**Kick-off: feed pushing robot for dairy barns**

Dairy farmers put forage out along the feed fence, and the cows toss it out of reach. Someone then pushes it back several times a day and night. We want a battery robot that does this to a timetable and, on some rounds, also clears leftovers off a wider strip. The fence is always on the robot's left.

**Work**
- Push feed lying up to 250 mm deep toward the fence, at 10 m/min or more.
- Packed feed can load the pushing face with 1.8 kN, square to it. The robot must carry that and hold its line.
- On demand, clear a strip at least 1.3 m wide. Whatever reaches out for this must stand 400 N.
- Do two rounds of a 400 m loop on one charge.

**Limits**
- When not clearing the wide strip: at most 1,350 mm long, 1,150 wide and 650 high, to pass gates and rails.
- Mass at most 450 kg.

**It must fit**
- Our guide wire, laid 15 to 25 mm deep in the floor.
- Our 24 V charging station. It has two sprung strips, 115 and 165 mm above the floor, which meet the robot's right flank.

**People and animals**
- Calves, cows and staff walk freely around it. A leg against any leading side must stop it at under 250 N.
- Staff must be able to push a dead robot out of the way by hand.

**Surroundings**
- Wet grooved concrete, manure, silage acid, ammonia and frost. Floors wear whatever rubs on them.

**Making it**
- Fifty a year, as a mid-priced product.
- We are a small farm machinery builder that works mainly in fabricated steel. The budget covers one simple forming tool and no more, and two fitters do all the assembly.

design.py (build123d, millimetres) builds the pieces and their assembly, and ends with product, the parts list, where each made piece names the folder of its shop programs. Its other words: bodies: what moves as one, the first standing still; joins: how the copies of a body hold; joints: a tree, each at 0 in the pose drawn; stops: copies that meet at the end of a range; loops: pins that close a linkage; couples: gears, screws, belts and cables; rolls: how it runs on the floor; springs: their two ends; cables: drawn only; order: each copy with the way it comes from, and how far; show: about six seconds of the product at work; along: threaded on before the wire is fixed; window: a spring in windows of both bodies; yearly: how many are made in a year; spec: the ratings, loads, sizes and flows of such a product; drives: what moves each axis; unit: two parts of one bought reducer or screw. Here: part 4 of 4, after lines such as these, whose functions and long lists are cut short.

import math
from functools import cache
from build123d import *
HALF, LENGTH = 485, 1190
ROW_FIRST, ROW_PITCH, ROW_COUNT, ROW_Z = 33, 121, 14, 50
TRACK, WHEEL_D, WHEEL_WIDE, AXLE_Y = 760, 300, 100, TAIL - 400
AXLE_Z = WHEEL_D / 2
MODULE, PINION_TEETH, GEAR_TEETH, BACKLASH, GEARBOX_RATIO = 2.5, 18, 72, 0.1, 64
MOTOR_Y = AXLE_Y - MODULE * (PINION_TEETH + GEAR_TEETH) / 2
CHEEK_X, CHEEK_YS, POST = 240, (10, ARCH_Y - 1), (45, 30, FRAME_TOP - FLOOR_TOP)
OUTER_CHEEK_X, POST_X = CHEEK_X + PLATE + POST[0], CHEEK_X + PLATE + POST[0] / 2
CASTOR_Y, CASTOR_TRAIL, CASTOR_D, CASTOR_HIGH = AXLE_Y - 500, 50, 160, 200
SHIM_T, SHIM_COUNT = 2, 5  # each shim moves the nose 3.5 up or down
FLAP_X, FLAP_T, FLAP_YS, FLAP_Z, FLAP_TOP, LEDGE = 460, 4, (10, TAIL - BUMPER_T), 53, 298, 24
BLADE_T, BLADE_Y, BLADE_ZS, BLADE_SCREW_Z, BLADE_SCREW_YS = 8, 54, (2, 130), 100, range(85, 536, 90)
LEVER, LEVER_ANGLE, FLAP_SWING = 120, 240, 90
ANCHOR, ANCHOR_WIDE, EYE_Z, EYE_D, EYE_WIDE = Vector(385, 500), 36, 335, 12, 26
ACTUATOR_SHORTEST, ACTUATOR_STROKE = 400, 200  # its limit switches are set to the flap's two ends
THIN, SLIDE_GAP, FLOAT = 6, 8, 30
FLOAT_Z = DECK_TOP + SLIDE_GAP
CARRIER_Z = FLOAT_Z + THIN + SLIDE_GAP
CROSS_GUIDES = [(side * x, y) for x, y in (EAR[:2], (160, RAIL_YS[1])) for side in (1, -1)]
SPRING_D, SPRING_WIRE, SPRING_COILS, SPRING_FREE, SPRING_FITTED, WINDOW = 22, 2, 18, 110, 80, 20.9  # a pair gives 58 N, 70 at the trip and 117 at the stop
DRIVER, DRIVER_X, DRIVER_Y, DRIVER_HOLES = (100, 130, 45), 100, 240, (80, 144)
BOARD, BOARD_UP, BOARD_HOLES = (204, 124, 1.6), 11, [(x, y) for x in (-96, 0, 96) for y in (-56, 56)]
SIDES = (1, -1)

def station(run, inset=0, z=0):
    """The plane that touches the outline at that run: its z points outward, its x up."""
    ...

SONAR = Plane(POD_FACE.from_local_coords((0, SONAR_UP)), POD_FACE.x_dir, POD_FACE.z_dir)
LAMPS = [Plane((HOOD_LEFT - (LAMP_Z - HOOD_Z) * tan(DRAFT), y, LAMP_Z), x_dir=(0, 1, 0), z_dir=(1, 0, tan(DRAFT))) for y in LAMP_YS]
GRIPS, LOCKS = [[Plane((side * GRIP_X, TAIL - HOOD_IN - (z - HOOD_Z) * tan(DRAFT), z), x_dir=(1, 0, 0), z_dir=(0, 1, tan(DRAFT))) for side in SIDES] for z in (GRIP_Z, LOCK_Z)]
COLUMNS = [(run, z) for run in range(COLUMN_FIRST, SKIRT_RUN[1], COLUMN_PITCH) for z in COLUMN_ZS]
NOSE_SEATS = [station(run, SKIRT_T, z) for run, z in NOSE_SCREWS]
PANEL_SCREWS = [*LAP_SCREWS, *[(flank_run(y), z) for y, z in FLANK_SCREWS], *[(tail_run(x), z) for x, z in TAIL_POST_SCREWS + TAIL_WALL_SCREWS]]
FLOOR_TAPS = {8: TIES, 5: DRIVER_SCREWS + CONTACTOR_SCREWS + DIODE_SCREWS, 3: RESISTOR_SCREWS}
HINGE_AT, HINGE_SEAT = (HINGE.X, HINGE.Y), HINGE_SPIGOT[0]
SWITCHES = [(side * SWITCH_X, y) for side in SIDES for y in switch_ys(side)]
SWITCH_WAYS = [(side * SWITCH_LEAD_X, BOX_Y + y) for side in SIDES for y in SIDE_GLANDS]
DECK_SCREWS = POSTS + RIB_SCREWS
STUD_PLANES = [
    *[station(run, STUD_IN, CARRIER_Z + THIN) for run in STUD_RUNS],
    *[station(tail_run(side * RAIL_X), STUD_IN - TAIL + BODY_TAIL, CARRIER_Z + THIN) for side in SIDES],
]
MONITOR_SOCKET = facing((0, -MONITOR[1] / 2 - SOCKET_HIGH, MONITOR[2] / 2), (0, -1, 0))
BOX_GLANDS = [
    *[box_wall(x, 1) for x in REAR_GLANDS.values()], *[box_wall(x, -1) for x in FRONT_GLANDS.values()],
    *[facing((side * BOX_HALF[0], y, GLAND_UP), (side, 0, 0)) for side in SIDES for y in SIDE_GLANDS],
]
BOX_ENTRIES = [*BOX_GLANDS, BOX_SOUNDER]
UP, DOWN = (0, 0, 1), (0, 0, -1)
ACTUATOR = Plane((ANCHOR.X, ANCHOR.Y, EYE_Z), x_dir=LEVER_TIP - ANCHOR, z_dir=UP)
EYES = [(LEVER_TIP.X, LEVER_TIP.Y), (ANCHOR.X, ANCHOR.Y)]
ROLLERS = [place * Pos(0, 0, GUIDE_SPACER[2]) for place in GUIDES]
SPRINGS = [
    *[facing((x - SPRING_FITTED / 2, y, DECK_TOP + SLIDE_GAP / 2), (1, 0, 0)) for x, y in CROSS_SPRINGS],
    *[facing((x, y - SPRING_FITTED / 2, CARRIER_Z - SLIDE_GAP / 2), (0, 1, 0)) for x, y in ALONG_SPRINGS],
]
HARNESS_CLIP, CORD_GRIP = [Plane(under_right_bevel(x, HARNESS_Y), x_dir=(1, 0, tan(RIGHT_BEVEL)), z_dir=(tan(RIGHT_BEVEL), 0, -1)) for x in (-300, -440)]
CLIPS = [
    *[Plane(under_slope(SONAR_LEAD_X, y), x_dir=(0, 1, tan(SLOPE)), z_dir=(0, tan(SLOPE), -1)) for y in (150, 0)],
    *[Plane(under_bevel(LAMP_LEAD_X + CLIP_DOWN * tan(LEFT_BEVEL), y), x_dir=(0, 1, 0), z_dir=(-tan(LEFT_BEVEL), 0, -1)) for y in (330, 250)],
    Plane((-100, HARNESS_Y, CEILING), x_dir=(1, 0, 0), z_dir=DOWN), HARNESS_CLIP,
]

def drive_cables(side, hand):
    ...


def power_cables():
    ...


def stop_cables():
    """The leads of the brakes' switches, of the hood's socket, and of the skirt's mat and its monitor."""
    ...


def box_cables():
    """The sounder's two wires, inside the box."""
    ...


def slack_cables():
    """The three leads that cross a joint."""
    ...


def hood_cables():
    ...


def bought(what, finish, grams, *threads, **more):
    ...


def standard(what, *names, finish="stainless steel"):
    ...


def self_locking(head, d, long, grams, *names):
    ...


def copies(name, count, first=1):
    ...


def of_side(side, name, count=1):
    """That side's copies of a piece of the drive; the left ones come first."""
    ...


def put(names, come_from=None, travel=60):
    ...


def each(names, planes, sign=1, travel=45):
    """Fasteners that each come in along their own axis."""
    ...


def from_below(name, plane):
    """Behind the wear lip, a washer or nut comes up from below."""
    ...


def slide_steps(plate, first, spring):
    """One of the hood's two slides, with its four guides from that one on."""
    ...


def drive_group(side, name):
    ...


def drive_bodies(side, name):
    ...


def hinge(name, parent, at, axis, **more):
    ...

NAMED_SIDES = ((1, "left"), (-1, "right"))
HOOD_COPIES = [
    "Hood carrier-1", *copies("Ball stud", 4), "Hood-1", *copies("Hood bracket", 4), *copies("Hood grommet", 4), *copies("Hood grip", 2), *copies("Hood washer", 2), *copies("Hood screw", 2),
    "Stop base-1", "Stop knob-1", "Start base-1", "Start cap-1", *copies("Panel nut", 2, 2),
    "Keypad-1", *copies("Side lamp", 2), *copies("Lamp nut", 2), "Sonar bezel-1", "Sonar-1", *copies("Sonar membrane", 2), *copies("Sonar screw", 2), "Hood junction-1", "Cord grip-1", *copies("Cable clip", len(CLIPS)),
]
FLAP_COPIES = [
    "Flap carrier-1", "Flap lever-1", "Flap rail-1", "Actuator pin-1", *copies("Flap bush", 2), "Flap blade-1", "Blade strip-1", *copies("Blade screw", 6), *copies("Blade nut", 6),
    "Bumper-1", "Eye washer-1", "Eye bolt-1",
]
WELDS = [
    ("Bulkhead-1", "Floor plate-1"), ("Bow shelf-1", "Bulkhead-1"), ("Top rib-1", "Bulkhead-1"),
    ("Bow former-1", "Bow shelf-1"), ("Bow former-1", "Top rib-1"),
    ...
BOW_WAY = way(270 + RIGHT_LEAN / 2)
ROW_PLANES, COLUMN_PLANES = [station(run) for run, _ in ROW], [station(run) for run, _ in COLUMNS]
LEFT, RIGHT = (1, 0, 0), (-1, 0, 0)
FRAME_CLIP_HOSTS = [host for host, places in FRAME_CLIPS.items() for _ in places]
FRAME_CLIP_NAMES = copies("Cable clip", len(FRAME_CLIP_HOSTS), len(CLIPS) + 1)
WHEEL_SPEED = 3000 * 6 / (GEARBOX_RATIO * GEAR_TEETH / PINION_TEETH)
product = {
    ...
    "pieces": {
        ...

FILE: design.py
        "Feed clip": bought("rubber-lined P-clip 8 mm", "stainless steel", 6),
        **{name: bought("wide washer ISO 7093 M6", "stainless steel", 3) for name in ("Eye washer", "Hood washer")},
        **self_locking("hexagon", 10, 25, 26, "End bolt"),
        **self_locking("hexagon", 10, 20, 23, "Wheel bolt"),
        **self_locking("hexagon", 10, 40, 33, "Castor bolt"),
        **self_locking("hexagon", 6, 16, 5, "Hinge bolt"),
        **self_locking("hexagon", 6, 12, 5, "Eye bolt"),
        **self_locking("button head", 6, 16, 4, "Pinion screw"),
        **self_locking("button head", 6, 22, 5, "Guide screw"),
        # The other screws and studs in tapped steel or aluminium go in with threadlocker
        **standard("ISO4017 M10x25", "Cheek bolt", "Case bolt", "Bearing bolt", finish="zinc steel"),
        **standard("ISO7089 M10", "Bearing washer", "Wheel washer", "Castor washer", finish="zinc steel"),
        **standard("ISO7089 M8", "Tie washer", "Contact washer"),
        **standard("ISO7089 M5", "Lip washer"),
        **standard("DIN137 M8", "Pole washer"),
        **standard("ISO7040 M8", "Tie nut"),
        **standard("ISO7040 M5", "Lip nut"),
        **standard("ISO4035 M12x1", "Switch nut", "Lamp nut", "Release nut", "Socket nut"),
        **standard("ISO2338 8x60", "Case dowel", finish="steel"),
        **standard("ISO4762 M6x20", "Gearbox screw", finish="zinc steel"),
        **standard("ISO4026 M5x10", "Coil set screw"),
        **standard("ISO4762 M5x20", "Motor screw"),
        **standard("ISO4762 M5x30", "Holder screw"),
        **standard("ISO4762 M4x40", "Brake screw"),
        **standard("ISO7380 M5x45", "Lip screw"),
        **standard("ISO7380 M8x25", "Skirt bolt"),
        **standard("ISO7380 M5x20", "Nose screw"),
        **standard("ISO7380 M6x16", "Hood screw"),
        **standard("ISO7380 M6x12", "Panel screw", "Guard screw"),
        **standard("ISO7380 M6x25", "Blade screw"),
        **standard("ISO7040 M6", "Blade nut"),
        **standard("ROD M8x250", "Tie rod"),
        **standard("ISO4017 M8x16", "Pole bolt"),
        **standard("ISO4762 M5x12", "Floor screw", "Fuse screw", "Monitor screw"),
        **standard("ROD M8x80", "Contact stud", finish="brass"),
        **standard("ISO4032 M8", "Contact nut", finish="brass"),
        **standard("ISO4017 M8x30", "Block bolt"),
        **standard("ISO7380 M8x16", "Deck screw"),
        **standard("GLAND M12", "Gland", finish="grey plastic"),
        **standard("ISO7045 M3x8", "Board screw", "Resistor screw"),
        **standard("ISO4762 M4x30", "Lid screw"),
        **standard("ISO4762 M5x8", "Box screw"),
        **standard("ISO4762 M5x10", "Clip screw"),
        **standard("TAPPING 2.2x13", "Sonar screw"),
    },
    "bodies": {
        "frame": ["Floor plate-1"],
        **drive_bodies(1, "left"),
        **drive_bodies(-1, "right"),
        "castor swivel": ["Castor fork-1"],
        "castor wheel": ["Castor wheel-1"],
        "flap": FLAP_COPIES,
        "actuator": ["Actuator case-1"],
        "rod": ["Actuator rod-1"],
        "float plate": ["Float plate-1", *[copy for name in ("Slide guide", "Guide spacer", "Roller ring", "Guide screw") for copy in copies(name, 4, 5)], *copies("Centring spring", 2, 3)],
        "hood": HOOD_COPIES,
        **{f"roller {k}": [name] for k, name in enumerate(copies("Guide roller", len(ROLLERS)), 1)},
    },
    "joins": [
        *[[a, b, "weld"] for a, b in WELDS],
        ["Flap bush-1", "Flap rail-1", "press"], ["Flap bush-2", "Flap lever-1", "press"],
        *[[dowel, post_name, "press"] for dowel, post_name in zip(copies("Case dowel", 4), copies("Case post", 4))],
        *[[name, "Hood-1", "glue"] for name in (*copies("Hood bracket", 4), *copies("Hood grip", 2), "Keypad-1", "Hood junction-1", "Cord grip-1", *copies("Cable clip", len(CLIPS)))],
        *[[grommet, held, "snap"] for name in ("Hood bracket", "Ball stud") for grommet, held in zip(copies("Hood grommet", 4), copies(name, 4))],
        *[[grommet, "Deck-1", "snap"] for grommet in copies("Deck grommet", len(SWITCH_WAYS))],
        *[[name, host, "glue"] for name, host in zip(FRAME_CLIP_NAMES, FRAME_CLIP_HOSTS)],
        ["Bumper-1", "Flap carrier-1", "glue"],
        *[[cap, bolt, "press"] for cap, bolt in zip(copies("Pole cap", 4), copies("Pole bolt", 4))],
    ],
    # The two buttons, the isolator's key and the brakes' release work as sold, and have no joints of their own
    "joints": [
        *[hinge(f"{name} {part}", "frame", (side * x, y, AXLE_Z), LEFT) for side, name in NAMED_SIDES
          for part, x, y in (("wheel", POST_X, AXLE_Y), ("pinion", CHEEK_X, MOTOR_Y), ("rotor", DRIVER_X, MOTOR_Y))],
        hinge("castor swivel", "frame", (0, CASTOR_Y, CASTOR_HIGH - 20), UP),
        hinge("castor wheel", "castor swivel", (0, CASTOR_Y + CASTOR_TRAIL, CASTOR_D / 2), LEFT),
        hinge("flap", "frame", (*HINGE_AT, AXLE_Z), DOWN, range=[0, FLAP_SWING]),
        hinge("actuator", "frame", ACTUATOR.origin, UP),
        {"name": "rod", "type": "slide", "on": "actuator", "moves": "rod", "at": [*ACTUATOR.from_local_coords((ACTUATOR_SHORTEST - 60, 0, 0))], "axis": [*ACTUATOR.x_dir]},
        {"name": "hood across", "type": "slide", "on": "frame", "moves": "float plate", "at": [0, 140, FLOAT_Z], "axis": [1, 0, 0], "range": [-FLOAT, FLOAT]},
        {"name": "hood along", "type": "slide", "on": "float plate", "moves": "hood", "at": [0, 140, CARRIER_Z], "axis": [0, 1, 0], "range": [-FLOAT, FLOAT]},
        *[hinge(f"roller {k}", "frame" if k <= len(CROSS_GUIDES) else "float plate", place.position, UP) for k, place in enumerate(ROLLERS, 1)],
    ],
    "stops": [
        *[{"joint": "hood across", "at": side * FLOAT, "between": ["Float plate-1", "Guide roller-1"]} for side in SIDES],
        *[{"joint": "hood along", "at": side * FLOAT, "between": ["Hood carrier-1", "Guide roller-5"]} for side in SIDES],
        {"joint": "flap", "at": 0, "between": ["Flap carrier-1", "Buffer-1"]},
    ],
    "loops": [{"between": ["rod", "flap"], "at": [*EYES[0], EYE_Z], "axis": [*UP]}],
    "couples": [couple for side, name in NAMED_SIDES for couple in (
        {"follows": f"{name} pinion", "drive": f"{name} wheel", "ratio": -GEAR_TEETH / PINION_TEETH, "between": [*of_side(side, "Pinion"), *of_side(side, "Gear")]},
        {"follows": f"{name} rotor", "drive": f"{name} pinion", "ratio": GEARBOX_RATIO, "between": [*of_side(side, "Gearbox input"), *of_side(side, "Gearbox output")], "unit": True},
    )],
    # A motor gives 250 Nm at its wheel; its driver holds it to 130, about what the tyre grips, and to 190 for a start
    # The actuator gives 150 Nm on the shut flap and 270 on the open one. Opening, the bumper stops it; closing, the board turns it back at 250 N, which is 30 Nm at most and under 150 N on a leg
    # The flap's "brake" is the actuator's self-locking screw
    "drives": [
        *[{"joint": f"{name} wheel", "by": [*of_side(side, "Motor"), *of_side(side, "Motor rotor")], "rated": 130, "peak": 190, "speed": round(WHEEL_SPEED), "brake": True} for side, name in NAMED_SIDES],
        {"joint": "flap", "by": ["Actuator case-1", "Actuator rod-1"], "rated": 150, "peak": 150, "speed": 7.5, "brake": True},
    ],
    "rolls": {"along": [0, -1, 0], "wheels": [["left wheel", "Tyre-1"], ["right wheel", "Tyre-2"], ["castor wheel", "Castor wheel-1"]]},
    "springs": [
        {"copy": name, "from": [bodies[0], [*at.origin]], "to": [bodies[1], [*at.offset(SPRING_FITTED).origin]], "window": True}
        for name, at, bodies in zip(copies("Centring spring", 4), SPRINGS, 2 * [("frame", "float plate")] + 2 * [("float plate", "hood")])
    ],
    # Rails
    #   24 V: two 12 V 100 Ah batteries and their link, 60 A fuse, isolator; 16 mm2. Charging, 15 A: contacts, blocking diode, battery side of the isolator; 6 mm2
    #   24 V drive, 2 x 25 A peak: two contactors in series to both motor drivers; 6 mm2. The first closes first, and the resistor across the second precharges the drivers
    #   24 V control, 7 A: isolator, 10 A control fuse, the board's J1 and its own fuse; 1.5 mm2
    #   5 V 1 A from the board's step-down converter, and 3.3 V 0.3 A from its regulator; a coin cell keeps the clock
    # Loads and sensors
    #   each motor: its driver's phase socket, 3 x 4 mm2; its Hall sensors: the driver's Hall socket; its brake, 0.5 A: the driver's brake output
    #   drivers: CAN, both safe-torque-off lines and both creep lines on J3 and J4; guide coils: amplifiers on J5 and J6; sounder, which warns of each start: J14
    #   flap actuator, 5 A: relay bridge K3 and K4 over a shunt, and its potentiometer, on J11
    #   each of the two stop channels: a safe output of the mat's monitor (J19), a left and a right hood switch (J7 to J10), a chain of the flap's bumper (J13),
    #     one brake's release switch (J16), a contact of the stop button (J12), and its relay K1 or K2
    #   K1 feeds the first contactor, and K1 and K2 the second, on J2; when either drops, the drivers die and the brakes close. The rest contacts of all four must prove closed before a start
    #   after a bump a one-shot feeds the two paddle switches (J17, J18) for 1.5 s. Only the one at the end that was hit conducts: it bridges the hood's stop switches and the mat, nothing else,
    #     and holds the drivers to 30 mm/s away from the hit. After a hit from the side or on the flap the robot stays where it is and sounds
    #   the skirt's mat: four wires to its monitor, 40 mA on J19, which opens both channels when the mat is pressed or a wire breaks. While the mat is pressed, the monitor's
    #     signal contact conducts beside the bow's paddle switch. The board fires the one-shot before K1 and K2 let go, so the drivers reverse at once and creep back off the leg;
    #     failing that, the brakes stop the robot. The board also stops on a sudden step in the drivers' current
    #   but for that creep the robot backs only with the flap shut, and in a turn the flap's tip is held to 184 mm/s
    #   start button, keypad, sonar and both lamps: hood junction, harness, plug and socket on the right flank, J12
    #   two Bowden cables from the handle on the right flank lift both brakes, so that a dead robot can be pushed; while the handle is out, neither channel closes
    # Leads that end on a bare stud have a ring lug there
    "cables": [*drive_cables(1, "left"), *drive_cables(-1, "right"), *power_cables(), *stop_cables(), *box_cables(), *slack_cables(), *hood_cables()],
    "order": [
        put("Floor plate-1"), put("Bulkhead-1", UP), put("Bow shelf-1", (0, -1, 0)), put("Top rib-1", UP), put("Bow former-1", UP, 270),
        put(["Tail wall-1", "Tail post-1"], UP), put("Flank post-1", UP), put("Guard post-1", UP), put(copies("Arch wall", 2), UP),
        put("Anchor gusset-1", UP), put("Anchor plate-1", UP), put("Actuator pin-2", UP), put("Battery stop-1", UP), put(copies("Tail skid", 2), DOWN), put("Lifting eye-1", UP),
        put("Skirt mat-1", BOW_WAY, 620), put("Skirt-1", BOW_WAY, 620), *each(copies("Skirt bolt", len(COLUMNS)), COLUMN_PLANES), *each(copies("Nose screw", len(NOSE_SEATS)), NOSE_SEATS),
        put("Wear lip-1", DOWN, 80), put("Lip strip-1", DOWN, 80), *each(copies("Lip screw", ROW_COUNT), ROW_PLANES, travel=60),
        *[from_below(name, plane) for piece in ("Lip washer", "Lip nut") for name, plane in zip(copies(piece, ROW_COUNT), ROW_PLANES)],
        drive_group(1, "left"), put("@left drive", UP, 260),
        drive_group(-1, "right"), put("@right drive", UP, 260),
        put(copies("Case bolt", 4), DOWN),
        *[step for side, _ in NAMED_SIDES for step in (put([*of_side(side, "Tyre"), *of_side(side, "Rim")], (side, 0, 0), 160), *[put(of_side(side, piece, 4), (side, 0, 0)) for piece in ("Wheel washer", "Wheel bolt")])],
        put("Wheel guard-1", LEFT), put(copies("Guard screw", 4), LEFT),
        *[put(name, DOWN, 200) for name in copies("Castor shim", SHIM_COUNT)], put(["Castor plate-1", "Castor fork-1", "Castor wheel-1"], DOWN, 200),
        put(copies("Castor washer", 4), DOWN), put(copies("Castor bolt", 4), DOWN),
        *[step for k in (1, 2) for step in (
            {"group": f"coil {k}", "steps": [put(f"Coil holder-{k}"), put(f"Guide coil-{k}", DOWN), put(f"Coil set screw-{k}", (0, 1, 0), 20)]}, put(f"@coil {k}", DOWN, 200))],
        put(copies("Holder screw", 4), UP),
        {"group": "monitor", "steps": [put("Mat monitor-1"), put("Mat plug-1", MONITOR_SOCKET.z_dir, 20)]}, put("@monitor", UP), put(copies("Monitor screw", 2), UP),
        put([*copies("Motor driver", 2), *copies("Contactor", 2), "Precharge resistor-1", "Charge diode-1"], UP, 260), put(copies("Floor screw", len(FLOOR_TAPS[5])), UP), put(copies("Resistor screw", 2), UP),
        put([*copies("Feed clip", 2), *FRAME_CLIP_NAMES[:-2]], (0, 1, 0), 20), put(copies("Clip screw", 2), (0, 1, 0), 20),
        {"put": [FRAME_CLIP_NAMES[-2]], "path": [[0, 0, -5], [-60, 0, 0], [0, 0, 60]]},
        put("Buffer-1", LEFT, 30),
        {"group": "flap", "steps": [
            put("Flap carrier-1"), put("Flap rail-1", RIGHT), put("Flap lever-1", UP), put("Actuator pin-1", UP), put(copies("Flap bush", 2), DOWN, 20),
            put("Flap blade-1", LEFT), put("Blade strip-1", LEFT), put(copies("Blade screw", 6), LEFT), put(copies("Blade nut", 6), RIGHT, 20), put("Bumper-1", LEFT)]},
        put("@flap", LEFT, 140), put("Hinge pin-1", UP, 280), put("Keeper washer-3", DOWN, 20), put("Hinge bolt-1", DOWN, 30),
        put("Corner panel-1", (-1, 1, 0), 200),
        {"group": "dock", "steps": [
            put("Charging block-1"), put(copies("Charging contact", 2), RIGHT), put(copies("Contact stud", 2), LEFT, 90),
            *[put(copies(piece, 2), LEFT) for piece in ("Contact sleeve", "Contact washer", "Contact nut")]]},
        put("@dock", RIGHT), put(copies("Block bolt", 2), LEFT), put(copies("Charging lug", 2), LEFT, 25), put(copies("Contact nut", 2, 3), LEFT, 25),
        put("Release base-1", LEFT), put("Release nut-1", RIGHT), put("Release handle-1", RIGHT, 20), put("Hood socket-1", RIGHT, 30), put("Socket nut-1", LEFT, 20),

        put(["Isolator-1", "Isolator key-1"], LEFT), put("Panel nut-1", RIGHT), put("Control fuse-1", LEFT), put("Fuse screw-1", LEFT),
        put(copies("Battery", 2), (0, 1, 0), 220), put(copies("Tie rod", 3), UP, 260), put("Battery clamp-1", UP), put(copies("Tie washer", 3), UP), put(copies("Tie nut", 3), UP),
        put(["Battery link-1", "Main fuse-1", "Minus lug-1"], UP), put(copies("Pole washer", 4), UP), put(copies("Pole bolt", 4), UP), put(copies("Pole cap", 4), UP),
        {"group": "side", "steps": [put("Side panel-1"), put("Wheel cover-1", LEFT)]}, put("@side", RIGHT, 160), put("Battery door-1", (0, 1, 0)),
        *each(copies("Panel screw", len(PANEL_SCREWS)), [station(run) for run, _ in PANEL_SCREWS]),
        put(["Actuator case-1", "Actuator rod-1"], UP), put(copies("Eye washer", 2), UP), put(copies("Eye bolt", 2), UP),
        {"group": "deck", "steps": [
            put("Deck-1"), put(copies("Deck grommet", len(SWITCH_WAYS)), UP, 20), put(copies("Grease nipple", 2), UP, 20), put(FRAME_CLIP_NAMES[-1], DOWN, 20),
            put(copies("Hood switch", len(SWITCHES)), DOWN), put(copies("Switch nut", len(SWITCHES)), UP), put(copies("Switch nut", len(SWITCHES), len(SWITCHES) + 1), DOWN)]},
        put("@deck", UP), put(copies("Deck screw", len(DECK_SCREWS)), UP),
        *slide_steps("Float plate-1", 1, 1), *slide_steps("Hood carrier-1", 5, 3),
        put(copies("Ball stud", 4), UP),
        {"group": "box", "steps": [
            put("Control box-1"), put("Controller board-1", UP, 80), put(copies("Board screw", len(BOARD_HOLES)), UP, 80),
            *each([*copies("Gland", len(BOX_GLANDS)), "Sounder-1"], BOX_ENTRIES, travel=20), *each(copies("Gland nut", len(BOX_ENTRIES)), BOX_ENTRIES, -1, 12)]},
        put("@box", UP), put(copies("Box screw", 4), UP), put("Box lid-1", UP), put(copies("Lid screw", 4), UP),
        put(copies("Power plug", 4), UP, 200), put(copies("Signal plug", 10), UP, 200),
        {"group": "hood", "steps": [
            put("Hood-1"),
            *[step for k, plane in enumerate(STUD_PLANES, 1) for step in (put(f"Hood bracket-{k}", -plane.z_dir, 30), put(f"Hood grommet-{k}", DOWN, 15))],
            put(["Stop base-1", "Stop knob-1"], UP), put(["Start base-1", "Start cap-1"], UP), put(copies("Panel nut", 2, 2), DOWN), put("Keypad-1", UP),
            *each(copies("Side lamp", 2), LAMPS), *each(copies("Lamp nut", 2), LAMPS, -1, 20),
            put(["Sonar-1", *copies("Sonar membrane", 2)], -SONAR.z_dir, 30), put("Sonar bezel-1", SONAR.z_dir, 20), put(copies("Sonar screw", 2), -SONAR.z_dir, 20),
            *each(copies("Hood grip", 2), GRIPS, -1, 20), put("Hood junction-1", DOWN), put("Cord grip-1", CORD_GRIP.z_dir, 20), *each(copies("Cable clip", len(CLIPS)), CLIPS, travel=20)]},
        put("@hood", UP, 150), *each(copies("Hood washer", 2), LOCKS), *each(copies("Hood screw", 2), LOCKS), put("Hood plug-1", RIGHT, 20),
    ],
    "show": [
        {"move": {"roll": 700}, "seconds": 1.5},
        {"move": {"flap": FLAP_SWING}, "seconds": 1.2},
        {"move": {"roll": 1500}, "seconds": 1.7},
        {"move": {"hood along": 22, "hood across": -10}, "seconds": 0.3},
        {"move": {"roll": 1460, "hood along": 0, "hood across": 0}, "seconds": 0.6},
        {"move": {"flap": 0}, "seconds": 1.2},
    ],
    "spec": {
        "size": [1030, LENGTH, None],
        "grams": 400000,
        "volts": 24,
        "loads": [
            {"on": "Skirt-1", "newtons": 1800, "way": [*-station(700).z_dir], "at": [*station(700, 0, 150).origin]},
            {"on": "Flap carrier-1", "newtons": 400, "way": [*RIGHT], "at": [FLAP_X, 320, BLADE_ZS[1] + 10]},
        ],
    },
}
